A plant that assembles small electrical goods sets moulded parts of up to 10 g on pegs by hand. The work is monotonous, and the benches are too close together for fences. The plant needs a six-axis collaborative arm with a suction tool that works beside people, can be moved by two technicians, and can later take other tools.

The arm stands indoors at 10 to 35 °C, in dust and occasional splashes, for two shifts a day. No electrical wiring may hang outside the arm, and the surface must wipe clean. An existing cabinet supplies it through one 9 mm cable, which leaves sideways at bench level. The cable carries 48 V for the motors, a separate safe 48 V feed and a CAN pair. After a stop order both feeds stay on for 0.5 s. Vacuum comes from the bench through a 4 mm hose.

| Target | Value |
|---|---|
| Payload at the flange, tool included | 3 kg |
| Reach, shoulder axis to last wrist axis | 624 mm |
| Mass with suction tool | 15 kg at most |
| Speed: base, shoulder, elbow / wrist joints | at least 120 / 200 °/s |
| Travel: elbow / other joints | at least ±135° / ±270° |
| Repeatability | ±0.05 mm |
| Mean power | 150 W |
| Protection | IP54 |
| Foot, without cable | within a 150 mm circle |
| Bench | four M6 on a 110 mm circle; two 5 mm pins on that circle, opposite each other, midway between bolts |
| Tool face | ISO 9409-1-50-4-M6 |
| Power lost | holds the full load at any reach; a trapped person can be freed without motor power |
| Contact with people | ISO/TS 15066 |
| Volume | 600 a year |
| Parts and assembly | €5,500 at most |

The designer's answer:

**What the stretched arm asks**

1. **The shoulder sets the scale.** The links are 270 and 256 mm long, and the last wrist axis lies 98 mm further on: 270 + 256 + 98 = 624 mm. The flange stands 89 mm along that axis from the wrist 2 axis. At the worst wrist angle the load therefore hangs 526 + √(98² + 89²) = 658 mm from the shoulder. Estimated link masses and levers give 9.81 × (4.6 × 0.135 + 2.2 × 0.41 + 1.25 × 0.53 + 1.25 × 0.60 + 0.5 × 0.65) = 32 Nm. The load adds 3 × 9.81 × 0.658 = 19 Nm, so the shoulder must hold about 51 Nm.

2. **Two joint sizes, three of each.** One size throughout would be cheaper to stock. But the large gear, motor and brake weigh 0.72 kg more than the small ones. Three large sets in the wrist would add at least 3 × 0.72 × 9.81 × 0.526 = 11 Nm, and the shoulder would need 62 Nm from a 52 Nm gear. Six different sizes would lose the cost benefit of 1,800 like modules a year.

**A joint with a hole through it**

3. **Strain wave gear, frameless motor and brake round one hollow shaft.** Wiring outside would break the brief, so it runs through free bores of 12 and 9 mm. With 200 and 202 teeth and the rigid ring as output, the ratio is 202/2 = 101. Continuous motor torque at the joint, after drag and at 70% gear efficiency, is (0.9 − 0.033) × 101 × 0.7 = 61 Nm large and (0.18 − 0.021) × 101 × 0.7 = 11 Nm small.

| Joint | Holding need, Nm | Gear rated / peak, Nm | Motor, continuous, Nm | Brake, Nm |
|---|---|---|---|---|
| Base | none from gravity | 52 / 107 | 61 | 81 |
| Shoulder | 51 | 52 / 107 | 61 | 81 |
| Elbow | about 24 | 52 / 107 | 61 | 81 |
| Wrist 1 | about 5.5 | 10 / 35 | 11 | 20 |
| Wrist 2 | about 3 | 10 / 35 | 11 | 20 |
| Wrist 3 | none with a centred load | 10 / 35 | 11 | 20 |

   Acceleration draws on the peak figures. A crossed roller bearing in each gear unit carries the arm's tilting load.

4. **One bearing locates the shaft.** The gear pushes the shaft both ways. The rear bearing is shut in between a plate's lip and the brake, and shimmed to 0.05 mm of end float at most. The front one floats on a wave spring, so heat cannot jam the pair.

5. **Two encoders, no torque sensor.** One ring turns with the motor and one with the output, on a tube inside the shaft. Both are read to 18 bits, and the drive board stores the joint's turn, so the arm knows its position when switched on. Six torque sensors would sense contact better, but they work against the cost aim. Contact is inferred from motor current.

**Joining links without a visible bolt**

6. **Keyholes and a twist.** An outside bolt flange would need room for 8 mm washers beyond the 96 mm barrel: 96 + 2 × 8 = 112 mm, with heads that collect dirt. Instead, ten hexagon screws wait in each port. The next part passes over their heads and twists 12° onto a dowel, and a key behind the dowel bars the way back. A thin open-end head tightens the screws through a 5 or 4.5 mm seam.
   - Large port: M4 at 3 Nm, taken 10% low, gives 2.7 / (0.2 × 0.004) = 3,375 N each. At friction 0.1 the joint holds 10 × 3,375 × 0.1 × 0.040 = 135 Nm against a 107 Nm peak.
   - Small port: M3 at 1.3 Nm holds 59 Nm against 35 Nm.

7. **Each seam is closed with plastic and rubber.** A split acetal ring fills the first 1.5 mm and keeps the key in. At turning seams, a rubber band on the housing bends a lip against that ring. At fixed seams, a plain rubber ring is squeezed in. O-rings and shaft seals keep the grease in the gear.

**Castings and the pieces inside**

8. **A356 gravity die castings with nominal 3.5 mm walls, thicker in the base.** Milling housings from solid wastes most of the block. Pressure die casting cannot withdraw a steel core from the hollow behind the side port, which is wider than the port. A sand core can form it. Bores and faces are machined, with the seats of gear, stator and rear plate in line. The upper arm's neck is 69 mm outside and 62 mm inside: 51,000 × 34.5 / 387,000 = 4.5 MPa before notch effects. The 107 Nm peak doubles this, and the 3.5 mm rim under the screw heads is stressed more; both have to be worked out for fatigue before release. Both groove corners have a 1 mm radius.

9. **Steel only where it runs or locks.** Shafts are 42CrMo4 with ground seats, and port keys are stainless 430. Output flanges are 7075-T6, for margin where a rim of 3 or 3.5 mm takes the dowel. Adapter plates, rear plates and the tool end are 6061-T6. Caps are moulded in PC-ABS. Their screws bear on brass sleeves and go in dry, since threadlocker cracks this plastic.

**Wires, stop and vacuum**

10. **A drive board in every joint.** Central drives would send every motor's phases through the bores. With local drives only the two 48 V feeds, ground and CAN pass through. Each section is fine-stranded wire in a loose sleeve, clipped at both ends, so that it twists instead of bending. The safe feed alone supplies brakes and gate drivers. The drives slow the arm and close the brakes within the 0.5 s. With a battery on the safe feed, brakes can be lifted one at a time.

11. **The vacuum hose stays outside.** This keeps the bores for wire. One strap grips it on the forearm, and an eye on the upper arm lets it slide. The 5.5 mm cup is 4.7 mm wide inside its lip. At 0.8 bar below room pressure it can pull 0.08 × π/4 × 4.7² = 1.4 N, against 0.1 N for a 10 g part.

**Making**
- Cast, machined and painted: base, housings, upper arm, elbow, forearm.
- Turned, then milled or drilled where needed: shafts, flanges, output tubes, plates, tool end, adapter, stem.
- Placed and reflowed on FR4: circuit boards.
- Moulded: caps, cap centres, seam bands.
- Cut from sheet: bottom sheet, keys, acetal rings, gaskets, link rings.
- Bought: gears, motors, brakes, bearings, seals, encoder rings, screws, clips, cup and fittings.

**Assembly and service**
1. Bond the stator into the housing. Build the shaft with rotor, bearings and rear plate, and insert it from the rear. Add the brake.
2. From the front add the adapter plate, gear and output flange.
3. Set both encoder rings with a 0.4 mm feeler. Fit the drive board and run the module in on the bench.
4. Join the first module to the base, clamp and plug in the supply cable, and close the base with its sheet. Then build upward. At each port: twist, key, tighten, tighten again after settling.
5. Plug and clip each wire section as its seam closes. Then fit acetal rings, rubber rings, caps, tool and hose.
6. The cable is changed through the bottom sheet. A drive board is reached by peeling off the cap centre and undoing three screws.

**Check against the brief**
- Payload: to be tested. With the load's centre at the flange, the shoulder carries about 51 of 52 Nm by estimate, and slightly heavier links would use that up, so the finished links must be weighed. This is the smallest margin in the arm; a load centred further out must be lighter.
- Reach: met, 624 mm.
- Mass: met, 13.2 of 15 kg with the suction tool, or 6.6 kg for each of two technicians.
- Speed: designed for 144 °/s at base and shoulder, 180 at the elbow and 224 at the wrist; to be tested under load.
- Travel: met by the joints themselves, ±155° at the elbow and ±360° elsewhere. On a bench the shoulder misses its ±270°: about 110° from upright the elbow housing meets the bench top, since 270 × sin 20° + 48 = 140 mm, the shoulder's height. To spare hands and arms there, a safety-rated limit in the drive stops it at ±84°, which leaves 140 − 48 + 270 × sin 6° = 120 mm; ±100° would leave only 45 mm. With the suction tool upright, wrist 1 stands at least 221 mm above the bench, so the stretched arm needs no more than 90° − arcsin((221 − 140)/526) = 81°. For other tools the buyer must be asked whether ±84° will do. There are no hard stops. A second safety-rated limit stops the elbow, because the wrist meets the shoulder at 156°. At 155° they would crush a finger, so this limit is set at ±136°, just beyond the ±135° asked for. There the axes of wrist 1 and shoulder are 197 mm apart, against 110 mm at 156°: 87 mm more, which is room for fingers but not for a fist, which needs 100 mm. That would take about ±132°, less than the brief asks, so the buyer must say whether it is enough. Both limits are settings of the drives, and their safety rating is still to be proven; the model shows the joints' own, wider travel. Whether the wrist wires bear repeated full turns is to be tested. With the vacuum hose fitted, the ±270° is missed for continuous work: beyond half a turn the hose may bend to a 6 to 8 mm radius, so work cycles should stay within ±180°. Hose life is to be tested. For ±270° a longer wrist loop must be tried; it may snag more easily.
- Repeatability and IP54: to be tested. The bottom sheet has no seal yet, and needs one against splashes on the bench.
- Mean power: not shown. 3 A in work and six open brakes make 3 × 48 + 6 × 1.3 = 152 W against 150 W, so the mean over a work cycle has to be worked out, then measured.
- Heat: a wrist is expected to warm by about 25 K at half speed. At 35 °C that makes 60 °C, which burns a resting hand. Only 4 W of its 9.3 W of heat fall with speed, so the drives halt the work when a wrist's housing reaches 51 °C, where a minute's touch starts to burn, and close its brake until it cools, toward 35 + 25 × 4/9.3 = 46 °C. What the motor's thermistor reads at that point is to be tested. How warm the shoulder gets while it holds 51 Nm has still to be worked out.
- Foot: met, 128 mm of 150 mm, or 131 mm over the cable grommet.
- Bench and tool faces: met, with four 6.6 mm bolt holes and two 5 mm pin holes on a 110 mm circle, and four M6 threads on a 50 mm circle.
- Wiring: met, all inside except the supply cable.
- 10 to 35 °C: missed by estimate. Above 51 − 25 = 26 °C a wrist cannot keep up half speed without pauses; at 35 °C it can run so for only (9.3 × 16/25 − 4)/(9.3 − 4) = 37% of the time. A way to shed more heat has to be worked out.
- Wiping clean, two-shift life and the stop within 0.5 s: to be tested.
- Power lost: met by rating, 81 Nm against 51 and 20 Nm against 5.5. Release works one joint at a time, but needs a battery and a key switch in the cabinet on the safe feed. Whether the existing cabinet can take them is a question for the buyer; release is then to be tested. A lifted shoulder or elbow brake would drop the arm on the person, so the drive first shorts that motor's windings through its three lower switches, which slows the fall, and a helper must hold the arm up before the brake is lifted.
- Contact with people: missed until a speed limit is set, and then to be tested. Motor current senses a touch less finely than torque sensors would. With shoulder, elbow and wrist 1 turning together, the stretched flange can reach 2.51 × 0.658 + 3.14 × 0.388 + 3.91 × 0.132 = 3.4 m/s. Base and wrist 2 add 2.51 × 0.658 + 3.91 × 0.089 = 2.0 m/s sideways, which makes √(3.4² + 2.0²) = 3.9 m/s, so a safety-rated speed limit must be worked out from ISO/TS 15066; it costs cycle time. Until then the arm must not work beside people.
- Volume: the chosen processes suit 600 a year.
- Cost: not costed; parts and assembly have to be priced against the €5,500. Two module sizes, cored castings and the absence of torque sensors serve it.

The model still has the shorter hose loop at the wrist, and it does not yet have the bottom sheet's seal, the safety-rated speed limit, the halt at 51 °C, the shorting of windings or a way to shed more of the wrists' heat.

design.py (build123d, millimetres) builds the pieces and their assembly, and ends with product, the parts list, where each made piece names the folder of its shop programs. Its other words: bodies: what moves as one, the first standing still; joins: how the copies of a body hold; joints: a tree, each at 0 in the pose drawn; couples: gears, screws, belts and cables; order: each copy with the way it comes from, and how far; show: about six seconds of the product at work; stands: false if it is held, hung or bolted down; mounted: what a wall, door or bench holds; yearly: how many are made in a year; spec: the ratings, loads, sizes and flows of such a product; drives: what moves each axis; tools: tool points with their payload; harnesses: wires and cables with their ends, holds and runs, cut to length. Part 1 of 3:

FILE: design.py
"""Six-axis collaborative arm: 3 kg payload, 624 mm reach, three large and three small joint modules, with a suction tool."""
import functools
import math
from types import SimpleNamespace

from build123d import *


# Links
SHOULDER_HEIGHT, UPPER_ARM, FOREARM, WRIST_OFFSET, FLANGE_REACH = 140, 270, 256, 103, 89

YAW, LEAN, BEND, PITCH, SWING, ROLL = -17.5, 18, 78, -8, 90, 45
ELBOW_TRAVEL = 155  # each way from straight; at 156 the wrist meets the shoulder

# Fits
PLAY = 0.03  # H7/g6 spigots, off the shaft
PRESS = 0.045  # with retaining compound
JOURNAL = 0.01  # k5 on the shaft, G6 in the seats
BOND = 0.06  # adhesive gap on the diameter
FLATS_PLAY = 0.15  # off the motor shaft's flats; in the wave generator, the retaining compound fills it
CAM_PLAY = 0.02  # the wave generator's ground seat, with retaining compound
DISC_PLAY = 0.05  # the brake disc slides on its seat
DOWEL_OVER, DOWEL_HOLE_UNDER = 0.01, 0.02  # m6 dowels in holes reamed under size
LEAD_IN = 0.4
WALL = 3.5  # castings
PITCHES = {2: 0.4, 2.5: 0.45, 3: 0.5, 4: 0.7, 5: 0.8, 6: 1, 8: 1.25, 10: 1.5}
CLEARANCE = {2: 2.4, 2.5: 2.9, 3: 3.4, 4: 4.5, 6: 6.6}
# Screws and standoffs go in with medium threadlocker, the button and the socket with thread sealant
# Threadlocker cracks PC-ABS: the caps' screws go in dry, with a nylon patch, at 0.3 Nm
CORD, GROOVE_WIDTH, GROOVE_DEPTH = 1, 1.3, 0.8  # O-rings, 20% squeeze

# Ports: ten hexagon screws with washers and a dowel, which the next part takes in keyholes with a twist; a key behind the dowel bars the way back
PORT_SCREWS = [a for a in range(30, 360, 30) if a != 180]
TWIST = 12
WASHER, PIN_SUNK, SLOT_PLAY, KEY_PLAY = 0.5, 0.3, 0.1, 0.2
LANE_RADIUS = 1  # both corners of a link tube's groove, whose neck carries the arm's bending
SLIDE = 1.5  # the white ring in each seam; a rubber band or ring shuts the rest
SLIDE_PLAY, SLIDE_SPLIT, SCARF = 0.5, 0.2, 50
BAND_WALL, BAND_SEAT, BEAD, BEAD_WIDTH, LINK_RING_WALL, LINK_RING_SQUEEZE = 1.2, 1.8, 0.6, 1, 3.6, 0.5
BAND_STRETCH, BAND_GAP, LIP_ROOT, LIP_HEIGHT, LIP_PRESS = 0.6, 0.3, 1.3, 1.2, 0.3

# Common to both module sizes
RATIO = 101  # 200 and 202 teeth, rigid ring as output
BLEND = 1.5  # tightness of the blend between barrel and port
PILOT, BRIM = 3, 3.5  # spigots into the gear; the flexspline's brim
GEAR_SCREW = 3
POCKETS, POCKET_SPAN, POCKET_WIDTH, POCKET_FLOOR = (90, 180, 270), 62, 5.5, 10
PLATE, PLATE_LIP, PLATE_PILOT, SPRING = 4.5, 1.5, 1.5, 1
SHIM = 0.5  # picked in steps of 0.05: the rear one leaves its bearing 0.05 of end float at most, the front one sets the wave spring's height
SNAP_RING, SNAP_WALL, SNAP_GROOVE, SNAP_DEPTH = 1.2, 1.5, 1.3, 0.4
FLOAT = 0.8  # from the brake disc and from each encoder ring to the shoulder under it
PLATE_SCREWS, BRAKE_SCREWS, POSTS, ENCODER_POSTS = (45, 135, 225, 315), (30, 150, 270), (60, 180, 300), (0, 120, 240)
POST, POST_FLATS, POST_STUD, PLATE_STUD, POST_THREAD, CAP_POST = 2.5, 4.5, 6, 4, 6.5, 10
PCB, PLUG_WAY = 1.6, 2.5
POLE_PAIRS, TRACK_GAP = 32, 3.6  # master track of an encoder ring; the nonius track inside it has one pair less
RING_HEIGHT, READER, AIR_GAP, RING_SCREW, RING_SCREW_SIDE = 4.2, 0.9, 0.4, (2, 5), 15  # the set screws get 0.05 Nm
RING_MAGNET, RING_WAY = 1, 0.5  # thickness of a ring's magnet; free way between the motor ring's magnet and the shaft's end, for setting the air gap
LINER_WALL, LINER_SPOUT, BUSH_RISE, BUSH_RIM, BUSH_BARB = 0.5, 1.5, 3, 1.5, 0.3
CLIP_TAB, CLIP_WIDTH, CLIP_RISE, CLIP_REACH = 1, 4, 4.6, 3.5
MOTOR_LEAD, BRAKE_LEAD, ENCODER_LEAD = 102, 213, 270  # degrees round the axis from the port
NOTCH = 7
GASKET, GASKET_WIDTH, GASKET_FITTED = 2, 2, 1.4  # foam, squeezed by 30%
CAP_WALL, CAP_BOSS, CAP_WELL, CAP_RECESS, CAP_CENTRE, CAP_KNEE = 2, 9, 5.8, 1.5, 2, 4
CAP_SLEEVE, CAP_SLEEVE_FLANGE = 4, 5.5  # a screw's load goes through its sleeve into the standoff; the plastic bears only the gasket's push
CAP_PILOT, CAP_PILOT_WALL, CAP_PLAY, PRY_NOTCH = 2.5, 1.4, 0.1, (6, 1.2)

# J1 to J3. Heights count from the face that the module stands on; the port points to +X.
LARGE = SimpleNamespace(
    name="Large", d=96, centre=60, port=58, top=54.5, slant=11, crown=8, rim=92, disc=73, cap=9.7, cap_slope=25, waist=89,
    recess=3.5, spigot=91, port_bore=70, port_flange=14.5, port_circle=80, port_screw=(4, 10), washer=(4.3, 8), spanner=4, keyhole=8.8, pin=(6, 10), key=3.04, neck=69,
    size=20, gear=90, gear_foot=4, gear_width=28.5, gear_circle=84, gear_screws=12, gear_screw=30, race_foot=12,
    ring=70, ring_width=10, ring_pilot=55, ring_circle=62, flange_screw=16, pocket=(24, 54), flex=51, brim_pilot=76, adapter=4,
    stator=70, stator_bore=42, stack=16, end_turn=4, deck=63, plate=81, plate_circle=75, plate_screw=(3, 10), window=52,
    shaft_bore=17, hub_seat=23, flats=21.5, rotor_seat=28, collar=32, tail=21,
    bearing=("6805", 25, 37, 7), abutment=32, seal=(25, 32, 4), nose_seal=(20, 26, 4),
    tube=15.875, tube_seat=15, tube_bore=13, brake=56, brake_height=15, brake_circle=50.5, brake_screw=(2.5, 20),
    reader="iC-MU150", pole=1.5, magnet=(20, 34.5), board=74, plug_circle=56, bus_plug=(26.5, 11), bundle=3.3,
    rated=52, peak=107, motor_nm=0.9, brake_nm=0.8, preload=120, phase_amps=6, phase_contacts=3, contacts=2, fuse=3)  # rated and peak are the gear's

# J4 to J6
SMALL = SimpleNamespace(
    name="Small", d=76, centre=50, port=48, top=44, slant=8, crown=7, rim=72, disc=55, cap=9.5, cap_slope=32, waist=71,
    recess=3, spigot=71, port_bore=52, port_flange=11.5, port_circle=61, port_screw=(3, 8), washer=(3.2, 6), spanner=3.5, keyhole=6.8, pin=(4, 8), key=2.66, neck=50,
    size=14, gear=70, gear_foot=3, gear_width=23.5, gear_circle=64, gear_screws=8, gear_screw=25, race_foot=9.5,
    ring=50, ring_width=9, ring_pilot=38, ring_circle=44, flange_screw=12, pocket=(21, 37), flex=35.6, brim_pilot=56, adapter=3,
    stator=50, stator_bore=31, stack=10, end_turn=3, deck=48, plate=61, plate_circle=55, plate_screw=(2.5, 10), window=42,
    shaft_bore=13.5, hub_seat=18.5, flats=17.4, rotor_seat=22, collar=25, tail=17,
    bearing=("6704", 20, 27, 4), abutment=24, seal=(20, 25, 3), nose_seal=(17, 23, 3),
    tube=12.7, tube_seat=12, tube_bore=10, brake=40, brake_height=12, brake_circle=35.5, brake_screw=(2, 16),
    reader="iC-MU", pole=1.28, magnet=(15, 29), board=58, plug_circle=41, bus_plug=(20.5, 8), bundle=2.9,
    rated=10, peak=35, motor_nm=0.18, brake_nm=0.2, preload=55, phase_amps=1.8, phase_contacts=2, contacts=1, fuse=2)

# Drag on the motor shaft: two springless seals with PTFE-faced lips (0.13 N/mm, friction 0.12) and two shielded bearings take 0.033 Nm in a large module and 0.021 Nm in a small one.
# What is left gives 61 and 11 Nm without end at a gear efficiency of 70%. At half speed a wrist loses 4 W there, 1.3 W in its brake and 4 W elsewhere, and warms by 25 K

# The stack of each module, from the output to the cap
for m in (LARGE, SMALL):
    m.lane = m.spanner + 1  # the open seam, which the click wrench's open-end head enters
    m.foot = m.lane
    m.band_top = m.foot + BAND_SEAT
    m.band, m.link_ring = m.band_top - SLIDE, m.lane - SLIDE + LINK_RING_SQUEEZE
    m.mouth = m.rim - 9
    m.hub_foot = -m.recess - 2
    m.pilot_top = m.gear_foot + PILOT
    m.nose = m.pilot_top - m.nose_seal[2]
    m.cam_foot, m.cam_top = m.pilot_top + 0.6, m.gear_foot + m.ring_width + 1.5
    m.gear_top = m.gear_foot + m.gear_width
    m.shoulder = m.gear_top + m.adapter
    m.front_top = m.gear_top + 0.5
    m.front_foot = m.front_top - m.bearing[3]
    m.spring_seat = m.front_foot - SPRING - SHIM  # the front bearing floats on its wave spring
    m.seal_foot = m.spring_seat - 0.5 - m.seal[2]
    m.stack_foot = m.shoulder + 0.5 + m.end_turn
    m.stack_top = m.stack_foot + m.stack
    m.stator_stop = m.stator - 3
    m.lead_radius = m.brake / 2 + 2
    m.plate_top = m.deck + PLATE
    m.rear_foot = m.plate_top - m.bearing[3]  # the rear bearing locates the shaft: it is shut in between the plate's lip and the brake
    m.plate_foot = m.rear_foot - SHIM - PLATE_LIP
    m.brake_top = m.plate_top + m.brake_height
    m.disc_foot, m.disc_top = m.brake_top - 6, m.brake_top - 1
    m.encoder_post, m.drive_post = m.brake_height + 6, m.brake_height + 15
    m.encoder_board, m.drive_board = m.plate_top + m.encoder_post, m.plate_top + m.drive_post
    m.motor_ring = m.encoder_board - READER - AIR_GAP - RING_HEIGHT  # one ring faces each side of the encoder board
    m.output_ring = m.encoder_board + PCB + READER + AIR_GAP
    m.reader_radius = POLE_PAIRS * m.pole / math.pi - TRACK_GAP / 2
    m.tail_foot, m.tail_top = m.motor_ring - FLOAT, m.motor_ring + RING_HEIGHT - RING_MAGNET - RING_WAY
    m.tube_top, m.ring_hub = m.output_ring + RING_HEIGHT, m.tube_seat + 2 * RING_SCREW[1]
    m.post_top = m.drive_board + PCB + CAP_POST
    m.post_circle = m.brake + 6
    m.pin_depth = m.pin[1] - m.recess + PIN_SUNK
    m.pin_hole, m.pin_slot = m.pin[0] - DOWEL_HOLE_UNDER, m.pin[0] + SLOT_PLAY

# Elbow and tubes
ELBOW_REACH, ELBOW_THROAT, ELBOW_COLLAR = 90, 12, 3
ELBOW_DROP = LARGE.port + SMALL.centre + SMALL.port - WRIST_OFFSET
LARGE.link = UPPER_ARM - 2 * LARGE.port
SMALL.link = FOREARM - ELBOW_REACH - SMALL.port

# Base
BASE, BASE_FOOT, BASE_HEIGHT = 128, 24, SHOULDER_HEIGHT - LARGE.centre
FLARE_RADIUS, FOOT_RADIUS = 55, 10
BOLT_CIRCLE, BOLTS, BOLT_SEAT, BOLT_POCKET = 110, (45, 135, 225, 315), 22, 11
BASE_PINS, BASE_PIN, BASE_PIN_DEPTH = (90, 270), 5, 7
SHEET, SHEET_THICK, SHEET_CIRCLE, SHEET_THREAD, SHEET_SINK = 119, 3.04, 92, 6.5, 7.3
HEAD_SUNK, NUT = (SHEET_SINK - 6.72) / 2, 2.4
CABLE, CABLE_HEIGHT, GROMMET = 9, 9.5, 11
CLAMP_AT, CLAMP_LENGTH, CLAMP_WIDTH, CLAMP_PITCH, CLAMP_SQUEEZE = 44, 12, 26, 18, 0.8
CLAMP_HALF = CABLE_HEIGHT - SHEET_THICK
CLAMP_STUDS = [Pos(CLAMP_AT, side * CLAMP_PITCH / 2) for side in (-1, 1)]
EARTH_STUDS = [Pos(2, side * 32) for side in (-1, 1)]  # for the earth core and for the screen
BASE_BOARD, BASE_BOARD_AT, BASE_POST_CIRCLE, BASE_POST, BASE_POST_HOLE = 48, -30, 39, 8, 4.2

# Tool end, ISO 9409-1-50-4-M6
TOOL_BODY, TOOL_BODY_HEIGHT, TOOL_HEIGHT = 75, 33, FLANGE_REACH - SMALL.centre
ISO_FLANGE, ISO_CIRCLE, ISO_RECESS, ISO_RECESS_DEPTH, ISO_PIN, ISO_PIN_DEPTH, ISO_THREAD = 63, 50, 31.5, 6.5, 6, 6, 8.5
ISO_SCREWS, TOOL_FLAT, BUTTON_SIDE, SOCKET_SIDE = (45, 135, 225, 315), 34.3, 90, 270
FLAT_TOP, FLAT_FOOT, PANEL_DROP, SIDE_HOLE_DROP = 12.5, 30.5, 20, 21.5
MARKS, MARK_WIDTH, MARK_DEPTH, MARK_LENGTH = (155, 205), 2, 1.5, 5  # two notches in the flange's rim, under the flat
PANEL_THREAD, PANEL_PITCH, PANEL_SEAT, PANEL_SPOT = 10, 1, 36.5, 12.5
TOOL_FLOOR, TOOL_BOARD, TOOL_POST_CIRCLE, TOOL_POSTS, TOOL_SPACER = 26, 48, 39, (0, 120, 240), 3
SMALL_THREAD, TOOL_POST_THREAD, TOOL_PLUGS, TOOL_CLIP_TURN = 5, 6.5, 11, 145
TOOL_BOARD_FOOT = TOOL_SPACER - TOOL_FLOOR

# Suction tool
ADAPTER_PLATE, ADAPTER_BOSS, ADAPTER_HEIGHT, ADAPTER_SLOT, ADAPTER_SLOT_DEPTH = 11.5, 38, 27, 10, 3.5
ADAPTER_SEAT, ADAPTER_WELL = 5, 10.5
STEM, STEM_LENGTH, STEM_STUD, STEM_PORT = 14, 76, 12, 27
STEM_BORE, STEM_AIRWAY, STEM_SPOT, STEM_RELIEF = 5, STEM_LENGTH - STEM_PORT + 3, 1.3, 2.5
HOLDER_LENGTH, CUP_LENGTH = 18, 11
HOSE, HOSE_SIDE, FITTING_RISE, FITTING_REACH, FITTING_TURN = 4, 303, 6.5, 11, 209
STRAP_WIDTH, STRAP_THICK = 7, 1.4
EYE_BORE, EYE_WALL, EYE_LENGTH = 12, 4, 14  # the hose slides in an eye behind the upper arm
LARGE.strap, SMALL.strap = LARGE.link / 2 + 4, SMALL.link / 2
LARGE.strap_head, LARGE.strap_eye, SMALL.strap_head, SMALL.strap_eye = 182, 260, 58, 43


def ray(radius, angle, z=0):
    return Vector(radius * math.cos(math.radians(angle)), radius * math.sin(math.radians(angle)), z)


def around(circle, angles, z=0):
    return [Pos(ray(circle / 2, a, z)) for a in angles]


def spaced(count):
    return [(k + 0.5) * 360 / count for k in range(count)]


def radial(angle, radius, z):
    """A place on a cylinder, with Z pointing outward."""
    return Rot(0, 0, angle) * Pos(radius, 0, z) * Rot(0, 90, 0)


def port(m):
    return radial(0, m.port, m.centre)


def cap_plane(m, lift=0):
    return Plane(Pos(0, 0, m.centre + m.top) * Rot(0, -m.slant, 0)).offset(lift)


FLIP = Rot(180, 0, 0)
ELBOW_PORT = radial(0, ELBOW_REACH, -ELBOW_DROP) * Rot(0, 0, 180)

# The chain: each module's frame J, and the frame O of the port that its output is screwed to
O1 = Pos(0, 0, BASE_HEIGHT)
J1 = O1 * Rot(0, 0, YAW)
O2 = J1 * port(LARGE)
J2 = O2 * Rot(0, 0, 180 + LEAN)
UPPER = J2 * port(LARGE)
J3 = UPPER * Pos(0, 0, LARGE.link) * FLIP * port(LARGE).inverse()
O3 = J3 * Rot(0, 0, 180 + BEND)
FORE = O3 * ELBOW_PORT
J4 = FORE * Pos(0, 0, SMALL.link) * FLIP * port(SMALL).inverse()
O4 = J4 * Rot(0, 0, 180 - PITCH)
J5 = O4 * port(SMALL).inverse()
O5 = J5 * Rot(0, 0, -SWING)
J6 = O5 * port(SMALL).inverse()
O6 = J6 * Rot(0, 0, ROLL)
FLANGE = O6 * Pos(0, 0, -TOOL_HEIGHT)
STEM_TOP = FLANGE * Pos(0, 0, -ADAPTER_HEIGHT) * Rot(0, 0, HOSE_SIDE)
FITTING = STEM_TOP * radial(0, STEM / 2 - STEM_SPOT, -STEM_PORT)
FITTING_MOUTH = radial(FITTING_TURN, FITTING_REACH, FITTING_RISE)


def broken(profile):
    """Corners (diameter, z) of a turned profile; a third number breaks that corner by so much."""
    points = []
    for k, (d, z, *edge) in enumerate(profile):
        for to in (profile[k - 1], profile[(k + 1) % len(profile)]) if edge else ():
            share = edge[0] / math.hypot((to[0] - d) / 2, to[1] - z)
            points.append((d + (to[0] - d) * share, z + (to[1] - z) * share))
        if not edge:
            points.append((d, z))
    return points


def half_section(profile, at=Location()):
    return at * Face(Wire.make_polygon([(d / 2, 0, z) for d, z in broken(profile)]))


def sleeve(bore, outside, foot, top):
    return [(bore, foot), (outside, foot), (outside, top), (bore, top)]


def turned(profile):
    with BuildPart() as piece:
        revolve(half_section(profile), Axis.Z)
    return piece.part


def seal_groove(d, foot):
    """An O-ring groove in the middle of a spigot, going upward."""
    low = foot + (PILOT - GROOVE_WIDTH) / 2
    return [(d, low), (d - 2 * GROOVE_DEPTH, low), (d - 2 * GROOVE_DEPTH, low + GROOVE_WIDTH), (d, low + GROOVE_WIDTH)]


def tap_drill(d):
    return round(d - PITCHES[d] + 0.001, 2 if d < 3 else 1)


def point(d):
    return d / 2 / math.tan(math.radians(59))


def stepped_hole(d, depth, drill, drilled):
    return turned([(0, 0), (d, 0), (d, -depth), (drill, -depth), (drill, -drilled), (0, -drilled - point(drill))])


def tapped(d, depth):
    return stepped_hole(d, depth, tap_drill(d), depth + 2 * PITCHES[d])


def reamed(d, depth):
    return stepped_hole(d, depth, d - 0.2, depth + 0.6)


def dowel_hole(m):
    """Flat at the bottom, which leaves a wall to the gear's seat."""
    d, drill, depth = m.pin_hole, m.pin[0] - 0.2, m.pin_depth
    return turned([(0, 0), (d, 0), (d, -depth), (drill, -depth), (drill, -depth - 0.6), (0, -depth - 0.6)])


def thread_depth(d, engaged):
    return engaged + 2 * PITCHES[d]


def port_thread(m):
    return thread_depth(m.port_screw[0], m.port_screw[1] - m.recess - WASHER)


def gear_thread(m):
    return thread_depth(GEAR_SCREW, m.race_foot + m.gear_screw - m.shoulder)


def plate_thread(m):
    return thread_depth(m.plate_screw[0], m.plate_screw[1] - PLATE)


def port_cut(m):
    """The H7 recess, ten threads and the pin hole of a port whose face lies on z = 0."""
    with BuildPart() as cut:
        revolve(half_section([(0, 0), (m.spigot + 2 * LEAD_IN, 0), (m.spigot, -LEAD_IN), (m.spigot, -m.recess), (0, -m.recess)]), Axis.Z)
        thread, pin = tapped(m.port_screw[0], port_thread(m)), dowel_hole(m)
        with Locations(around(m.port_circle, PORT_SCREWS, -m.recess)):
            add(thread)
        with Locations(around(m.port_circle, [0], -m.recess)):
            add(pin)
    return cut.part


def pin_way(m):
    """The arc that the dowel runs on in the flange during the twist."""
    return Edge.make_three_point_arc(*(ray(m.port_circle / 2, a) for a in (-TWIST, -TWIST / 2, 0)))


def keyholes(m):
    """Keyholes for a port's screws, and the slot whose end stops on its pin."""
    with BuildSketch() as holes:
        SlotArc(pin_way(m), m.pin_slot)
        for angle in PORT_SCREWS:
            seat, entry = ray(m.port_circle / 2, angle), ray(m.port_circle / 2, angle - TWIST)
            SlotCenterPoint((seat + entry) / 2, seat, CLEARANCE[m.port_screw[0]])
        with Locations(around(m.port_circle, [a - TWIST for a in PORT_SCREWS])):
            Circle(m.keyhole / 2)
    return holes.sketch


def make_port_key(m):
    """Fills the slot behind the dowel, so that the dowel stops the flange both ways. The slide ring keeps it in, and a magnet lifts it out."""
    with BuildPart() as key:
        with BuildSketch():
            SlotArc(pin_way(m), m.pin_slot - KEY_PLAY)
            with Locations((m.port_circle / 2, 0)):
                Circle(m.pin_slot / 2, mode=Mode.SUBTRACT)
                Rectangle(2 * m.pin_slot, 0.7 * m.pin[0], mode=Mode.SUBTRACT)  # blunts its horns
        extrude(amount=m.key)
    return key.part


# ---------------------------------------------------------------- castings

def housing_neck(m, low):
    """The half of the barrel that flows into the port: four blend surfaces, tangent to both, closed by flat faces."""
    r, out, slope = m.d / 2, m.port - 1, math.tan(math.radians(m.slant))
    high = m.centre + m.top - m.crown / math.cos(math.radians(m.slant))
    ends, faces = ((1, high, slope), (-1, low, 0)), []
    for y in (r, -r):
        for way, end, rise in ends:
            net = [[(out, v, m.centre + way * u), (u, v, m.centre + way * u), (u, v, end + rise * u)] for u, v in ((r, 0), (r, y), (0, y))]
            faces.append(Face.make_bezier_surface(net, [[w, w * BLEND, w] for w in (1, math.sqrt(0.5), 1)]))
        flank = [e for f in faces[-2:] for e in f.edges() if abs((e @ 0.5).Y - y) < 1e-6]
        faces.append(Face(Wire([*flank, Edge.make_line((0, y, low), (0, y, high))])))
    edges = [e for f in faces for e in f.edges()]
    faces.append(Face(Wire([e for e in edges if abs((e @ 0.5).X - out) < 1e-6])))
    for _, end, rise in ends:
        arc = [e for e in edges if abs((e @ 0.5).Z - end - rise * (e @ 0.5).X) < 1e-6]
        faces.append(Face(Wire([*arc, Edge.make_line((0, -r, end), (0, r, end))])))
    faces.append(Face(Wire.make_polygon([(0, -r, low), (0, r, low), (0, r, high), (0, -r, high)])))
    return Solid(Shell(faces))


def housing_skin(m):
    r, low = m.d / 2, m.band_top + 0.4
    neck = housing_neck(m, low)
    with BuildPart() as skin:
        with BuildSketch(Plane.XY.offset(low)):
            Circle(r)
            Rectangle(r, m.d, align=(Align.MAX, Align.CENTER), mode=Mode.INTERSECT)
        extrude(amount=m.centre + m.d)
        split(bisect_by=cap_plane(m, -m.crown), keep=Keep.BOTTOM)
        add(neck)
        with BuildSketch(Plane.XY.offset(m.foot)):
            Circle(r)
        extrude(amount=low - m.foot)
        with BuildSketch(Plane(port(m))):
            Circle(r)
        extrude(amount=-1)
        for depth, share in ((1, 0), (0.5, 0.25), (0, 1)):  # the crown rounds in toward the cap
            with BuildSketch(cap_plane(m, -m.crown * depth).shift_origin(Axis.Z)):
                Ellipse(*(half * (1 - share) + m.rim / 2 * share for half in (r / math.cos(math.radians(m.slant)), r)))
        loft()
    return skin.part


def housing_core(m, stock=1.5):
    """The hollow as cast, with stock in the bores."""
    room, floor = m.d - 2 * WALL, m.deck + 2
    with BuildPart() as side:
        with BuildSketch(Plane(port(m)).offset(-m.port_flange)):
            SlotOverall(room - 1, 0.72 * m.port_bore, rotation=90)
        extrude(amount=m.port_flange + 2 - m.port)
        fillet(side.edges().group_by(Axis.X)[-1], 2)
        with BuildSketch(Plane(port(m))):
            Circle(m.port_bore / 2)
        extrude(amount=10 - m.port)
        revolve(half_section(sleeve(0, m.d - 1, 0, floor + 1)), Axis.Z, mode=Mode.SUBTRACT)
        with BuildSketch(Plane.XY.offset(m.window)):  # the wires' way from the port to the board
            with Locations((m.plate / 2 + 8, 0)):
                RectangleRounded(14, 19, 4)
        extrude(amount=floor + 5 - m.window)
    with BuildPart() as pockets:  # round the stator, between the rear plate's screws
        with BuildSketch(Plane.XY.offset(floor + 2)):
            for angle in POCKETS:
                SlotArc(Edge.make_circle(m.stator / 2 + WALL + POCKET_WIDTH / 2, start_angle=angle - POCKET_SPAN / 2, end_angle=angle + POCKET_SPAN / 2), POCKET_WIDTH)
        extrude(amount=m.shoulder + POCKET_FLOOR - floor - 2)
        fillet(pockets.edges().group_by(Axis.Z)[0], 1.5)
    with BuildPart() as core:
        revolve(half_section([(0, floor), (room, floor, 1.5), (room, 2 * m.d), (0, 2 * m.d)]), Axis.Z)
        lid = cap_plane(m)
        revolve(half_section([(0, 0), (m.mouth - 2 * stock, 0), (m.mouth - 2 * stock, -2), (m.mouth + 40, -32), (m.mouth + 40, -m.d), (0, -m.d)], lid.location), Axis(lid.origin, lid.z_dir), mode=Mode.INTERSECT)
        bore, seat = m.gear - 2 * stock, m.stator_stop - 2 * stock
        revolve(half_section([(0, m.foot), (bore, m.foot), (bore, m.shoulder - stock, 1.5), (seat, m.shoulder - stock), (seat, floor + 1), (0, floor + 1)]), Axis.Z)
        add([side.part, pockets.part])
    return core.part


def make_housing(m):
    skin, core, side_port = housing_skin(m), housing_core(m), port_cut(m)
    gear_hole, plate_hole = tapped(GEAR_SCREW, gear_thread(m)), tapped(m.plate_screw[0], plate_thread(m))
    with BuildPart() as housing:
        add(skin)
        add(core, mode=Mode.SUBTRACT)
        revolve(half_section([  # seats of gear, stator and rear plate
            (0, m.foot), (m.gear + 2 * LEAD_IN, m.foot), (m.gear, m.foot + LEAD_IN), (m.gear, m.shoulder), (m.stator, m.shoulder, LEAD_IN),
            (m.stator, m.stack_top), (m.stator_stop, m.stack_top), (m.stator_stop, m.deck), (m.plate, m.deck), (m.plate, m.deck + 5), (0, m.deck + 5)]), Axis.Z, mode=Mode.SUBTRACT)
        revolve(half_section(sleeve(m.d - 2 * BAND_WALL, m.d + 2, 0, m.band_top)), Axis.Z, mode=Mode.SUBTRACT)
        revolve(half_section(sleeve(m.d - 2 * (BAND_WALL + BEAD), m.d + 2, m.band_top - BEAD_WIDTH, m.band_top)), Axis.Z, mode=Mode.SUBTRACT)  # for the band's bead
        with BuildSketch(Plane.XY.offset(m.brake_top)):  # the mouth, which centres the cap
            Circle(m.mouth / 2)
        extrude(amount=m.top, mode=Mode.SUBTRACT)
        with Locations(port(m)):
            add(side_port, mode=Mode.SUBTRACT)
        with Locations([p * FLIP for p in around(m.gear_circle, spaced(m.gear_screws), m.shoulder)]):
            add(gear_hole, mode=Mode.SUBTRACT)
        with Locations(around(m.plate_circle, PLATE_SCREWS, m.deck)):
            add(plate_hole, mode=Mode.SUBTRACT)
    return housing.part


def link_skin(m):
    r, collar = m.d / 2, m.lane
    with BuildPart() as skin:
        with BuildSketch(Plane.XZ):
            with BuildLine():
                Polyline((r, collar), (r, 0), (0, 0), (0, m.link), (r, m.link), (r, m.link - collar))
                ThreePointArc((r, collar), (m.waist / 2, m.link / 2), (r, m.link - collar))
            make_face()
        revolve(axis=Axis.Z)
    return skin.part


def link_core(m):
    """The hollow of a link tube."""
    neck, r, web = m.neck / 2 - WALL, m.d / 2 - WALL - 1, m.lane + WALL
    with BuildPart() as core:
        with BuildSketch(Plane.XZ):
            with BuildLine():
                end = [(r, web + 4), (r - 3, web + 1), (neck + 1, web), (neck, web - 1), (neck, -m.recess), (0, -m.recess)]
                Polyline(*end, *[(x, m.link - z) for x, z in reversed(end)])
                ThreePointArc((r, web + 4), (m.waist / 2 - WALL, m.link / 2), (r, m.link - web - 4))
            make_face()
        revolve(axis=Axis.Z)
    return core.part


def make_link_tube(m):
    skin, core, holes = link_skin(m), link_core(m), keyholes(m)
    with BuildPart() as tube:
        add(skin)
        for end in (Location(), Pos(0, 0, m.link) * FLIP):
            revolve(half_section([(0, -m.recess), (m.spigot - PLAY, -m.recess, LEAD_IN), (m.spigot - PLAY, 0), (0, 0)], end), Axis.Z)
            revolve(half_section(sleeve(m.neck, m.d + 2, 0, m.lane), end), Axis.Z, mode=Mode.SUBTRACT)  # room for screw heads and spanner
            extrude(end * holes, amount=-m.recess, mode=Mode.SUBTRACT)
        fillet(tube.edges().filter_by(GeomType.CIRCLE).filter_by(lambda edge: math.isclose(edge.radius, m.neck / 2)), LANE_RADIUS)
        add(core, mode=Mode.SUBTRACT)
    return tube.part


def make_upper_arm():
    return make_link_tube(LARGE)


def make_forearm():
    return make_link_tube(SMALL)


def elbow_body(wall=0):
    """Round sections fanned about the throat, from the large port to the small one."""
    pivot = Vector(LARGE.d / 2 + ELBOW_THROAT, 0, -ELBOW_COLLAR)
    with BuildPart() as body:
        for angle in range(0, 91, 15):
            c, s = math.cos(math.radians(angle)), math.sin(math.radians(angle))
            throat = pivot - Vector(ELBOW_THROAT * c, 0, (ELBOW_DROP - ELBOW_COLLAR - SMALL.d / 2) * s)
            back = throat - Vector(LARGE.d * c, 0, SMALL.d * s)
            with BuildSketch(Plane((throat + back) / 2, x_dir=throat - back, z_dir=(throat - back).cross(Vector(0, 1, 0)))):
                Circle((throat - back).length / 2 - wall)
        loft()
        with BuildSketch():
            Circle(LARGE.d / 2 - wall)
        extrude(amount=-ELBOW_COLLAR)
        with BuildSketch(Plane(ELBOW_PORT)):
            Circle(SMALL.d / 2 - wall)
        extrude(amount=pivot.X - ELBOW_REACH)
    return body.part


def elbow_core():
    """The hollow of the elbow."""
    room = elbow_body(WALL)
    with BuildPart() as core:
        add(room)
        split(bisect_by=Plane.XY.offset(-LARGE.port_flange), keep=Keep.BOTTOM)
        split(bisect_by=Plane(ELBOW_PORT).offset(-SMALL.port_flange), keep=Keep.BOTTOM)
        fillet(core.faces().filter_by(GeomType.PLANE).edges(), 2)
        for m, face in ((LARGE, Plane.XY), (SMALL, Plane(ELBOW_PORT))):
            with BuildSketch(face):
                Circle(m.port_bore / 2)
            extrude(amount=-m.port_flange - 1)
    return core.part


def make_elbow():
    skin, core, large_port, small_port = elbow_body(), elbow_core(), port_cut(LARGE), port_cut(SMALL)
    with BuildPart() as elbow:
        add(skin)
        add(core, mode=Mode.SUBTRACT)
        add(large_port, mode=Mode.SUBTRACT)
        with Locations(ELBOW_PORT):
            add(small_port, mode=Mode.SUBTRACT)
    return elbow.part


def base_room():
    """The hollow under the base, drafted downward, round ribs for the bolts and pins."""
    roof = BASE_HEIGHT - LARGE.port_flange
    with BuildPart() as room:
        revolve(half_section([(0, -5), (117, -5), (115, 25), (101, 37), (91, 52), (87, roof, 2), (LARGE.port_bore + 1, roof), (LARGE.port_bore - 1, BASE_HEIGHT + 10), (0, BASE_HEIGHT + 10)]), Axis.Z)
        for angles, inner, width in ((BOLTS, SHEET_CIRCLE / 2 - 4, 17), (BASE_PINS, BOLT_CIRCLE / 2 - 6, 11)):
            for angle in angles:
                for z, more in ((-6, 0), (roof + 1, 4)):
                    with BuildSketch(Plane.XY.offset(z).rotated((0, 0, angle))):
                        with Locations((inner + 20, 0)):
                            SlotOverall(40 + more, width + more)
                loft(mode=Mode.SUBTRACT)
    return room.part


def base_flare():
    """Two tangent arcs from the neck to the foot: diameter, height and, after an arc, its radius."""
    angle = math.acos(1 - (BASE - LARGE.d) / 2 / (FLARE_RADIUS + FOOT_RADIUS))
    return [(LARGE.d, BASE_FOOT + (FLARE_RADIUS + FOOT_RADIUS) * math.sin(angle)),
            (BASE - 2 * FOOT_RADIUS * (1 - math.cos(angle)), BASE_FOOT + FOOT_RADIUS * math.sin(angle), -FLARE_RADIUS), (BASE, BASE_FOOT, FOOT_RADIUS)]


def make_base():
    room, top_port, sheet_hole, pin_hole = base_room(), port_cut(LARGE), tapped(3, SHEET_THREAD), reamed(BASE_PIN, BASE_PIN_DEPTH)
    neck, turn, foot = [(d / 2, z) for d, z, *_ in base_flare()]
    with BuildPart() as base:
        with BuildSketch(Plane.XZ):
            with BuildLine():
                Polyline(foot, (BASE / 2, 1), (BASE / 2 - 1, 0), (SHEET / 2, 0), (SHEET / 2, SHEET_THICK), (0, SHEET_THICK), (0, BASE_HEIGHT), (LARGE.d / 2, BASE_HEIGHT), neck)
                TangentArc(neck, turn, tangent=(0, -1))
                TangentArc(foot, turn, tangent=(0, 1))
            make_face()
        revolve(axis=Axis.Z)
        add(room, mode=Mode.SUBTRACT)
        with Locations(O1):
            add(top_port, mode=Mode.SUBTRACT)
        with Locations(around(BOLT_CIRCLE, BOLTS, BASE_HEIGHT)):
            CounterBoreHole(CLEARANCE[6] / 2, BOLT_POCKET / 2, BASE_HEIGHT - BOLT_SEAT)
        with Locations([p * FLIP for p in around(SHEET_CIRCLE, BOLTS, SHEET_THICK)]):
            add(sheet_hole, mode=Mode.SUBTRACT)
        with Locations([p * FLIP for p in around(BOLT_CIRCLE, BASE_PINS, SHEET_THICK)]):
            add(pin_hole, mode=Mode.SUBTRACT)
        with Locations(radial(0, BASE / 2, CABLE_HEIGHT)):
            Hole(GROMMET / 2, 10)
    return base.part


def base_posts(z):
    return [Pos(BASE_BOARD_AT, 0) * p for p in around(BASE_POST_CIRCLE, POSTS, z)]


def make_bottom_sheet():
    with BuildPart() as sheet:
        with BuildSketch():
            Circle(SHEET / 2 - 0.3)
            with PolarLocations(BOLT_CIRCLE / 2 + 5, len(BOLTS), BOLTS[0]):
                SlotCenterToCenter(10, 7, mode=Mode.SUBTRACT)
            with PolarLocations(BOLT_CIRCLE / 2 + 5, len(BASE_PINS), BASE_PINS[0]):
                SlotCenterToCenter(10, 7, mode=Mode.SUBTRACT)
        extrude(amount=SHEET_THICK)
        with Locations([p * FLIP for p in around(SHEET_CIRCLE, BOLTS) + CLAMP_STUDS + EARTH_STUDS]):
            CounterSinkHole(CLEARANCE[3] / 2, SHEET_SINK / 2, counter_sink_angle=90)
        with Locations(base_posts(0)):
            Hole(BASE_POST_HOLE / 2)
    return sheet.part


# ---------------------------------------------------------------- turned parts of a module

def flange_profile(m):
    hub, seat, pilot, rim = m.tube_seat + 6, m.nose_seal[1], m.ring_pilot - PLAY, m.spigot - PLAY
    return [(m.tube_seat, m.hub_foot), (hub, m.hub_foot, 1), (hub, -m.recess), (rim, -m.recess, LEAD_IN), (rim, 0), (m.neck, 0), (m.neck, m.gear_foot),
            (pilot, m.gear_foot), *seal_groove(pilot, m.gear_foot), (pilot, m.pilot_top, LEAD_IN), (seat, m.pilot_top, 0.3),
            (seat, m.nose - 0.5), (m.tube_seat, m.nose - 0.5)]


def make_output_flange(m):
    holes = keyholes(m)
    with BuildPart() as flange:
        revolve(half_section(flange_profile(m)), Axis.Z)
        extrude(holes, amount=-m.recess, mode=Mode.SUBTRACT)
        revolve(half_section(sleeve(*m.pocket, -m.recess, 0)), Axis.Z, mode=Mode.SUBTRACT)
        with Locations(around(m.ring_circle, spaced(m.gear_screws))):
            Hole(CLEARANCE[GEAR_SCREW] / 2)
    return flange.part


def tube_profile(m):
    low, high = m.tube_seat + PRESS, m.tube_seat - PLAY
    return [(m.tube_bore, m.hub_foot), (low, m.hub_foot, LEAD_IN), (low, m.nose - 0.5), (m.tube, m.nose - 0.5), (m.tube, m.output_ring - FLOAT),
            (high, m.output_ring - FLOAT), (high, m.tube_top, 0.3), (m.tube_bore, m.tube_top)]


def snap_groove(m, journal):
    root = m.bearing[1] - 2 * SNAP_DEPTH
    return [(journal, m.plate_top), (root, m.plate_top), (root, m.plate_top + SNAP_GROOVE), (journal, m.plate_top + SNAP_GROOVE)]


def shaft_profile(m, stock=0):
    """stock: left for grinding on the diameter of the nose, the wave generator's seat and both journals."""
    nose, cam, journal = m.nose_seal[0] + stock, m.hub_seat - CAM_PLAY + stock, m.bearing[1] + JOURNAL + stock
    rotor, hub = m.rotor_seat - BOND, m.hub_seat - DISC_PLAY
    return [(m.shaft_bore, m.nose), (nose, m.nose, LEAD_IN), (nose, m.pilot_top), (cam, m.pilot_top, 0.3), (cam, m.cam_top), (journal, m.cam_top, LEAD_IN),
            (journal, m.front_top), (rotor, m.front_top), (rotor, m.stack_foot - 2), (m.collar, m.stack_foot - 2), (m.collar, m.stack_foot), (rotor, m.stack_foot),
            (rotor, m.rear_foot, 0.3), (journal, m.rear_foot), *snap_groove(m, journal), (journal, m.disc_foot - FLOAT, LEAD_IN), (hub, m.disc_foot - FLOAT), (hub, m.tail_foot, 0.3),
            (m.tail - PLAY, m.tail_foot), (m.tail - PLAY, m.tail_top, 0.3), (m.shaft_bore, m.tail_top)]


def shaft_flats(m):
    """From and to of the two pairs of flats, for wave generator and brake disc."""
    return (m.pilot_top, m.cam_top), (m.disc_foot - FLOAT, m.tail_foot)


def make_motor_shaft(m):
    with BuildPart() as shaft:
        revolve(half_section(shaft_profile(m)), Axis.Z)
        for foot, top in shaft_flats(m):
            with BuildSketch(Plane.XY.offset(foot)):
                with GridLocations(1, m.flats - FLATS_PLAY + 5, 1, 2):
                    Rectangle(m.collar, 5)
            extrude(amount=top - foot, mode=Mode.SUBTRACT)
    return shaft.part


def adapter_profile(m):
    seat, pilot, dish, hub = m.bearing[2] + JOURNAL, m.brim_pilot - PLAY, m.brim_pilot - 7, m.bearing[2] + 5
    lip, under = m.bearing[1] + 2, m.gear_top - PILOT
    return [(lip, m.seal_foot - 1), (hub, m.seal_foot - 1, 1), (hub, under), (pilot, under, LEAD_IN), *seal_groove(pilot, under), (pilot, m.gear_top),
            (m.gear - PLAY, m.gear_top), (m.gear - PLAY, m.shoulder, LEAD_IN), (dish, m.shoulder), (dish - 4, m.front_top), (seat, m.front_top, 0.3), (seat, m.spring_seat),
            (m.seal[1], m.spring_seat, 0.3), (m.seal[1], m.seal_foot), (lip, m.seal_foot)]


def make_adapter_plate(m):
    with BuildPart() as plate:
        revolve(half_section(adapter_profile(m)), Axis.Z)
        with Locations(around(m.gear_circle, spaced(m.gear_screws), m.shoulder)):
            Hole(CLEARANCE[GEAR_SCREW] / 2)
    return plate.part


def rear_profile(m):
    """Its pilot centres in the bore behind the stator, which is cut in line with the gear's seat."""
    seat, floor = m.bearing[2] + JOURNAL, m.rear_foot - SHIM
    pilot, under, rim = m.stator_stop - PLAY, m.deck - PLATE_PILOT, m.plate - 0.4
    hub = [(m.bearing[2] + 4, m.plate_foot, 0.2), (m.bearing[2] + 4, under)] if m.plate_foot < under else []
    return [(m.abutment, m.plate_foot), *hub, (pilot, under, 0.3), (pilot, m.deck), (rim, m.deck, LEAD_IN), (rim, m.plate_top, LEAD_IN),
            (seat, m.plate_top, 0.3), (seat, floor), (m.abutment, floor)]


def make_rear_plate(m):
    with BuildPart() as plate:
        revolve(half_section(rear_profile(m)), Axis.Z)
        for circle, angles, d in ((m.plate_circle, PLATE_SCREWS, CLEARANCE[m.plate_screw[0]]), (m.post_circle, POSTS + ENCODER_POSTS, POST), (m.brake_circle, BRAKE_SCREWS, m.brake_screw[0])):
            with Locations(around(circle, angles, m.plate_top)):
                Hole(d / 2)
        with BuildSketch(Plane.XY.offset(m.plate_top).rotated((0, 0, MOTOR_LEAD))):  # notch for the motor's leads
            with Locations((m.lead_radius + 10, 0)):
                SlotCenterToCenter(20, NOTCH)
        extrude(amount=-PLATE - PLATE_PILOT, mode=Mode.SUBTRACT)
    return plate.part


# ---------------------------------------------------------------- caps, rings and gaskets

def cap_section(m):
    """The rim rises in one arc to a recess, in which the centre lies flush. Under it, a skirt that bears on the housing, and the gasket's shelf."""
    r, floor, recess = m.rim / 2, m.cap - CAP_RECESS, m.disc / 2 + CAP_PLAY
    lean = math.tan(math.radians(m.slant + 2))  # the cap is drawn along the joint's axis
    lip, skirt = (recess + CAP_RECESS * lean, m.cap), r - 1.1
    with BuildSketch(Plane.XZ) as section:
        with BuildLine():
            TangentArc(lip, (r, 0), tangent=ray(1, -m.cap_slope))
            Polyline((r, 0), (skirt, 0), (skirt - GASKET_FITTED * lean, GASKET_FITTED), (0, GASKET_FITTED), (0, floor), (recess, floor), lip)
        make_face()
    return section.sketch


def gasket_profile(m):
    return sleeve(m.rim - 3 - 2 * GASKET_WIDTH, m.rim - 3, 0, GASKET)


def cap_wells(m):
    """Three drafted screw wells, hidden under the cap's centre."""
    floor, hole = m.post_top + CAP_WALL, CAP_SLEEVE + 0.3
    well = turned([(0, m.post_top), (hole, m.post_top), (hole + 0.1, floor), (CAP_WELL, floor), (CAP_WELL + 0.9, floor + 25), (0, floor + 25)])
    return [p * well for p in around(m.post_circle, POSTS)]


def mouth_section(m, d, height, draft):
    """A slanted section, so high above the rim, of a cone about the joint's axis."""
    half = d / 2 + height * math.tan(math.radians(draft))
    with BuildSketch(cap_plane(m, height).shift_origin(Axis.Z)) as oval:
        Ellipse(half / math.cos(math.radians(m.slant)), half)
    return oval.sketch


def make_cap(m):
    seat, wells, section, (width, reach) = cap_plane(m), cap_wells(m), cap_section(m), PRY_NOTCH
    collar, hollow = ([mouth_section(m, m.mouth - less, z, draft) for z in (-CAP_PILOT, CAP_KNEE)] for less, draft in ((CAP_PLAY, 1), (2 * CAP_PILOT_WALL, -1)))
    with BuildSketch(cap_plane(m, m.cap - CAP_RECESS - CAP_WALL)) as deck:
        Circle((m.disc + 3) / 2)
    with BuildPart() as bosses:
        with BuildSketch(Plane.XY.offset(m.post_top)):
            with Locations(around(m.post_circle, POSTS)):
                Circle(CAP_BOSS / 2)
        extrude(amount=25, taper=-1)
        split(bisect_by=seat.offset(m.cap - CAP_RECESS - 0.5), keep=Keep.BOTTOM)
    with BuildPart() as cap:
        revolve(seat.location * section, Axis(seat.origin, seat.z_dir))
        loft(collar)  # in the housing's mouth, it takes pushes and knocks on the cap
        loft([*hollow, deck.sketch], ruled=True, mode=Mode.SUBTRACT)
        add(bosses.part)
        add(wells, mode=Mode.SUBTRACT)
        with BuildSketch(seat.offset(m.cap - CAP_RECESS)):  # a notch for a blade, on the side toward the port; the stub of the centre's gate lies in it
            with Locations((m.disc / 2, 0)):
                RectangleRounded(2 * reach, width, 0.5)
        extrude(amount=CAP_CENTRE, taper=-m.slant - 2, mode=Mode.SUBTRACT)
    return cap.part


def make_cap_centre(m):
    """Its edge carries the arc of the rim on into a flat face."""
    edge = (m.disc / 2 - 0.05, CAP_RECESS)
    flat = (edge[0] - (CAP_CENTRE - CAP_RECESS) / math.tan(math.radians(m.cap_slope / 2)), CAP_CENTRE)
    with BuildPart() as centre:
        with BuildSketch(Plane.XZ):
            with BuildLine():
                Polyline(flat, (0, CAP_CENTRE), (0, 0), (m.disc / 2, 0), edge)
                TangentArc(flat, edge, tangent=(1, 0))
            make_face()
        revolve(axis=Axis.Z)
    return centre.part


def band_profile(m):
    """At its free size: stretched onto its seat, it is flush with the housing. A bead holds it there, and a greased lip inside bends on the slide ring with about 5 N."""
    outside, bead = m.d - BAND_STRETCH, m.band - BEAD_WIDTH + 0.1
    bore = outside - 2 * BAND_WALL
    tip = bore - 2 * (LIP_ROOT + LIP_PRESS)
    return [(bore, BAND_GAP), (outside, BAND_GAP), (outside, m.band), (bore - 2 * BEAD, m.band), (bore - 2 * BEAD, bead), (bore, bead),
            (bore, LIP_ROOT + LIP_HEIGHT), (tip - LIP_HEIGHT, LIP_HEIGHT / 2 - LIP_PRESS), (tip, -LIP_PRESS), (bore, LIP_ROOT)]


def make_slide_ring(m):
    """Centred by the port's washers; a tongue between two of them covers the key. A scarf cut lets it spring into the seam once the screws are tight."""
    bore, washer = m.port_circle + m.washer[1] + SLIDE_PLAY, ray(m.port_circle / 2, PORT_SCREWS[0])
    with BuildPart() as ring:
        with BuildSketch():
            Circle(m.d / 2)
            Circle(bore / 2, mode=Mode.SUBTRACT)
            with Locations((washer.X + 1, 0)):
                Rectangle(bore / 2 - washer.X - 0.5, 2 * washer.Y - m.washer[1] - SLIDE_PLAY, align=(Align.MIN, Align.CENTER))
            with Locations((-(m.d + bore) / 4, 0)):
                Rectangle(1.5 * (m.d - bore), SLIDE_SPLIT, rotation=SCARF, mode=Mode.SUBTRACT)
        extrude(amount=SLIDE)
    return ring.part


def link_ring_profile(m):
    return sleeve(m.d - 2 * LINK_RING_WALL, m.d, 0, m.link_ring)


# ---------------------------------------------------------------- boards

def drive_board_cuts(m):
    """Centre, diameter: the hole for the through wires, a scallop that lets the port's plug by, and notches for the leads."""
    return [(Vector(), m.tube_bore), (ray(m.board / 2 + 40 - PLUG_WAY, 0), 80), *[(ray(m.board / 2 + 2, a), 8) for a in (MOTOR_LEAD, BRAKE_LEAD, ENCODER_LEAD)]]


def encoder_board_cuts(m):
    """It stands clear of the output tube, the motor's leads and the standoffs of drive board and cap."""
    return [(Vector(), m.tube_seat + 2.5), (ray(m.post_circle / 2 + 4, MOTOR_LEAD), 8), *[(ray(m.post_circle / 2 + 2, a), 11) for a in POSTS]]


def bare_board(d, cuts, circle, angles):
    with BuildPart() as board:
        with BuildSketch():
            Circle(d / 2)
            for at, size in cuts:
                with Locations(at):
                    Circle(size / 2, mode=Mode.SUBTRACT)
            with Locations(around(circle, angles)):
                Circle(2.7 / 2, mode=Mode.SUBTRACT)
        extrude(amount=PCB)
    return board.part


def make_drive_board(m):
    return bare_board(m.board, drive_board_cuts(m), m.post_circle, POSTS)


def make_encoder_board(m):
    return bare_board(m.post_circle + 8, encoder_board_cuts(m), m.post_circle, ENCODER_POSTS)


def make_base_board():
    return bare_board(BASE_BOARD, [], BASE_POST_CIRCLE, POSTS)


def make_tool_board():
    return bare_board(TOOL_BOARD, [], TOOL_POST_CIRCLE, TOOL_POSTS)


# ---------------------------------------------------------------- tool end and suction tool

def tool_end_profile(stock=0):
    """stock: left on the diameter of the port's recess for boring."""
    return [(0, ISO_RECESS_DEPTH - TOOL_HEIGHT), (ISO_RECESS, ISO_RECESS_DEPTH - TOOL_HEIGHT), (ISO_RECESS, -TOOL_HEIGHT, LEAD_IN), (ISO_FLANGE, -TOOL_HEIGHT, LEAD_IN),
            (ISO_FLANGE, -TOOL_BODY_HEIGHT), (TOOL_BODY, -TOOL_BODY_HEIGHT, 1), (TOOL_BODY, 0), (SMALL.spigot - stock, 0, LEAD_IN + stock / 2), (SMALL.spigot - stock, -SMALL.recess),
            (SMALL.port_bore, -SMALL.recess), (SMALL.port_bore, -TOOL_FLOOR), (0, -TOOL_FLOOR)]

def make_tool_end():
    top_port, tool_hole, pin_hole, small_hole = port_cut(SMALL), tapped(6, ISO_THREAD), reamed(ISO_PIN, ISO_PIN_DEPTH), tapped(POST, SMALL_THREAD)
    post_hole = tapped(POST, TOOL_POST_THREAD)
    with BuildPart() as end:
        revolve(half_section(tool_end_profile()), Axis.Z)
        add(top_port, mode=Mode.SUBTRACT)
        with BuildSketch(Plane(radial(180, TOOL_FLAT, -(FLAT_TOP + FLAT_FOOT) / 2))):
            Rectangle(FLAT_FOOT - FLAT_TOP, TOOL_BODY)
        extrude(amount=5, mode=Mode.SUBTRACT)
        with BuildSketch(Plane.XY.offset(-TOOL_HEIGHT)):
            for angle in MARKS:
                SlotCenterPoint(ray(ISO_FLANGE / 2, angle), ray(ISO_FLANGE / 2 - MARK_DEPTH + MARK_WIDTH / 2, angle), MARK_WIDTH)
        extrude(amount=MARK_LENGTH, mode=Mode.SUBTRACT)
        with Locations([radial(a, TOOL_BODY / 2, -PANEL_DROP) for a in (BUTTON_SIDE, SOCKET_SIDE)]):
            CounterBoreHole(PANEL_THREAD / 2, PANEL_SPOT / 2, TOOL_BODY / 2 - PANEL_SEAT, 14)
        with Locations([radial(a, TOOL_BODY / 2, -SIDE_HOLE_DROP) for a in ISO_SCREWS]):
            add(small_hole, mode=Mode.SUBTRACT)
        with Locations(around(TOOL_POST_CIRCLE, TOOL_POSTS, -TOOL_FLOOR)):
            add(post_hole, mode=Mode.SUBTRACT)
        with Locations([p * FLIP for p in around(ISO_CIRCLE, ISO_SCREWS, -TOOL_HEIGHT)]):
            add(tool_hole, mode=Mode.SUBTRACT)
        with Locations([p * FLIP for p in around(ISO_CIRCLE, [180], -TOOL_HEIGHT)]):
            add(pin_hole, mode=Mode.SUBTRACT)
    return end.part


def tool_adapter_profile():
    return [(0, -ADAPTER_HEIGHT), (ADAPTER_BOSS, -ADAPTER_HEIGHT, LEAD_IN), (ADAPTER_BOSS, -ADAPTER_PLATE), (ISO_FLANGE - 0.5, -ADAPTER_PLATE, LEAD_IN),
            (ISO_FLANGE - 0.5, 0, LEAD_IN), (ISO_RECESS - PLAY, 0), (ISO_RECESS - PLAY, 3, LEAD_IN), (0, 3)]


def make_tool_adapter():
    stem_hole, pin_hole = tapped(8, STEM_STUD + 3), reamed(ISO_PIN, ISO_PIN_DEPTH)
    with BuildPart() as adapter:
        revolve(half_section(tool_adapter_profile()), Axis.Z)
        with Locations([p * FLIP for p in around(ISO_CIRCLE, ISO_SCREWS, -ADAPTER_PLATE)]):
            CounterBoreHole(CLEARANCE[6] / 2, ADAPTER_WELL / 2, ADAPTER_PLATE - ADAPTER_SEAT)
        with Locations(around(ISO_CIRCLE, [180])):
            add(pin_hole, mode=Mode.SUBTRACT)
        with Locations(Pos(0, 0, -ADAPTER_HEIGHT) * FLIP):
            add(stem_hole, mode=Mode.SUBTRACT)
        with BuildSketch(Plane.XY.offset(-ADAPTER_HEIGHT)):
            with Locations((-ADAPTER_BOSS / 2, 0)):
                SlotCenterToCenter(ADAPTER_SLOT, ADAPTER_SLOT)
        extrude(amount=ADAPTER_SLOT_DEPTH, mode=Mode.SUBTRACT)
    return adapter.part


def stem_profile():
    return [(0, -STEM_LENGTH), (STEM, -STEM_LENGTH, 0.5), (STEM, 0, LEAD_IN), (6, 0), (6, STEM_RELIEF), (8, STEM_RELIEF), (8, STEM_STUD, 1), (0, STEM_STUD)]


def make_suction_stem():
    bore = stepped_hole(6, 8, STEM_BORE, STEM_AIRWAY)
    with BuildPart() as stem:
        revolve(half_section(stem_profile()), Axis.Z)
        with Locations(Pos(0, 0, -STEM_LENGTH) * FLIP):
            add(bore, mode=Mode.SUBTRACT)
        with Locations(radial(0, STEM / 2, -STEM_PORT)):  # M5 port on a spot face
            CounterBoreHole(5 / 2, 4, STEM_SPOT, STEM / 2)
    return stem.part


# ---------------------------------------------------------------- bought parts

HEADS = {2: (3.8, 1.5), 2.5: (4.5, 2), 3: (5.5, 2.5), 6: (10, 5)}  # ISO 4762: head, key


@functools.cache
def make_cap_screw(d, length):
    with BuildPart() as screw:
        revolve(half_section([(0, -length), (d, -length, 0.12 * d), (d, 0), (HEADS[d][0], 0), (HEADS[d][0], d, 0.08 * d), (0, d)]), Axis.Z)
        with BuildSketch(Plane.XY.offset(d)):
            RegularPolygon(HEADS[d][1] / 2, 6, major_radius=False)
        extrude(amount=-0.55 * d, mode=Mode.SUBTRACT)
    return screw.part


def make_port_screw(m):
    d, length = m.port_screw
    flats, height = {3: (5.5, 2), 4: (7, 2.8)}[d]  # ISO 4017
    with BuildPart() as screw:
        revolve(half_section([(0, -length), (d, -length, 0.12 * d), (d, 0), (0, 0)]), Axis.Z)
        with BuildSketch():
            RegularPolygon(flats / 2, 6, major_radius=False)
        extrude(amount=height)
    return screw.part


def make_countersunk_screw(length):
    with BuildPart() as screw:
        revolve(half_section([(0, -length), (3, -length, 0.3), (3, -1.86), (6.72, 0), (0, 0)]), Axis.Z)
        with BuildSketch():
            RegularPolygon(1, 6, major_radius=False)
        extrude(amount=-1.3, mode=Mode.SUBTRACT)
    return screw.part


def make_set_screw(d, length):
    with BuildPart() as screw:
        revolve(half_section([(0, -length), (d, -length, 0.12 * d), (d, 0), (0, 0)]), Axis.Z)
        with BuildSketch():
            RegularPolygon(0.9 / 2, 6, major_radius=False)
        extrude(amount=-1.5, mode=Mode.SUBTRACT)
    return screw.part


def make_nut():
    with BuildPart() as nut:
        with BuildSketch():
            RegularPolygon(5.5 / 2, 6, major_radius=False)
            Circle(3 / 2, mode=Mode.SUBTRACT)
        extrude(amount=NUT)
    return nut.part


def make_cap_sleeve():
    bore, top = POST + 0.2, CAP_WALL + WASHER
    return turned([(bore, 0), (CAP_SLEEVE, 0), (CAP_SLEEVE, CAP_WALL), (CAP_SLEEVE_FLANGE, CAP_WALL), (CAP_SLEEVE_FLANGE, top), (bore, top)])


def make_pin(d, length):
    return turned([(0, 0), (d, 0, 0.1 * d), (d, length, 0.1 * d), (0, length)])


def make_standoff(length, stud=POST_STUD):
    with BuildPart() as post:
        with BuildSketch():
            RegularPolygon(POST_FLATS / 2, 6, major_radius=False)
        extrude(amount=length)
        revolve(half_section(sleeve(0, POST, -stud, 0)), Axis.Z)
        with Locations((0, 0, length)):
            Hole(POST / 2, POST_THREAD)
    return post.part


def wire_clip_places(m):
    """Under the two standoffs next to the bus sockets, with X toward the eye."""
    return [Pos(ray(m.post_circle / 2, post, m.drive_board + PCB)) * Rot(0, 0, post + turn) for post, turn in zip(POSTS[::2], (-90, 115))]


TOOL_CLIP = Pos(ray(TOOL_POST_CIRCLE / 2, TOOL_POSTS[0], TOOL_BOARD_FOOT + PCB)) * Rot(0, 0, TOOL_CLIP_TURN)
BASE_CLIP = base_posts(BASE_POST + PCB)[1]


def wire_clip_eye(m):
    return CLIP_REACH + m.bundle / 2, CLIP_RISE


def make_wire_clip(m):
    eye = wire_clip_eye(m)
    with BuildPart() as clip:
        with BuildSketch(Plane.XZ):
            Rectangle(eye[0], CLIP_TAB, align=(Align.MIN, Align.MIN))
            with Locations(eye):
                Circle(m.bundle / 2 + 0.8)
                Rectangle(m.bundle, CLIP_RISE, align=(Align.CENTER, Align.MAX))
                Circle(m.bundle / 2, mode=Mode.SUBTRACT)
        extrude(amount=CLIP_WIDTH / 2, both=True)
        with BuildSketch():
            Circle(POST)
        extrude(amount=CLIP_TAB)
        Hole(2.7 / 2)
    return clip.part


def make_o_ring(bore):
    with BuildPart() as ring:
        Torus((bore + CORD) / 2, CORD / 2)
    return ring.part


def ball_track(bearing, gap):
    """The line between a ball bearing's rings, going upward; the row of balls is a ridge on the inner ring."""
    _, bore, outside, width = bearing
    land, balls = bore + 0.32 * (outside - bore) + gap, bore + 0.75 * (outside - bore) + gap
    return [(land, 0), (land, 0.25 * width), (balls, 0.4 * width), (balls, 0.6 * width), (land, 0.75 * width), (land, width)]


def make_inner_ring(bearing):
    _, bore, _, width = bearing
    return turned([(bore, 0, 0.3), *ball_track(bearing, 0), (bore, width, 0.3)])


def make_outer_ring(bearing):
    _, bore, outside, width = bearing
    track, shield = ball_track(bearing, 0.1), bore + 0.65 * (outside - bore)
    return turned([(track[0][0], 0.3), (shield, 0.3), (shield, 0), (outside, 0, 0.3), (outside, width, 0.3), (shield, width), (shield, width - 0.3), (track[0][0], width - 0.3), *track[-2:0:-1]])


def make_lip_seal(shaft, outside, width):
    return turned([(outside, 0), (outside, width), (shaft + 0.8, width), (shaft - 0.2, 1), (shaft + 0.6, 0.4), (shaft + 1.8, 0.4), (shaft + 2.2, width - 1), (outside - 1.8, width - 1), (outside - 1.8, 0)])


def make_wave_spring(m):
    return turned(sleeve(m.abutment, m.bearing[2] - 0.4, 0, SPRING))


def make_shim(m):
    return turned(sleeve(m.abutment, m.bearing[2] - 0.2, 0, SHIM))
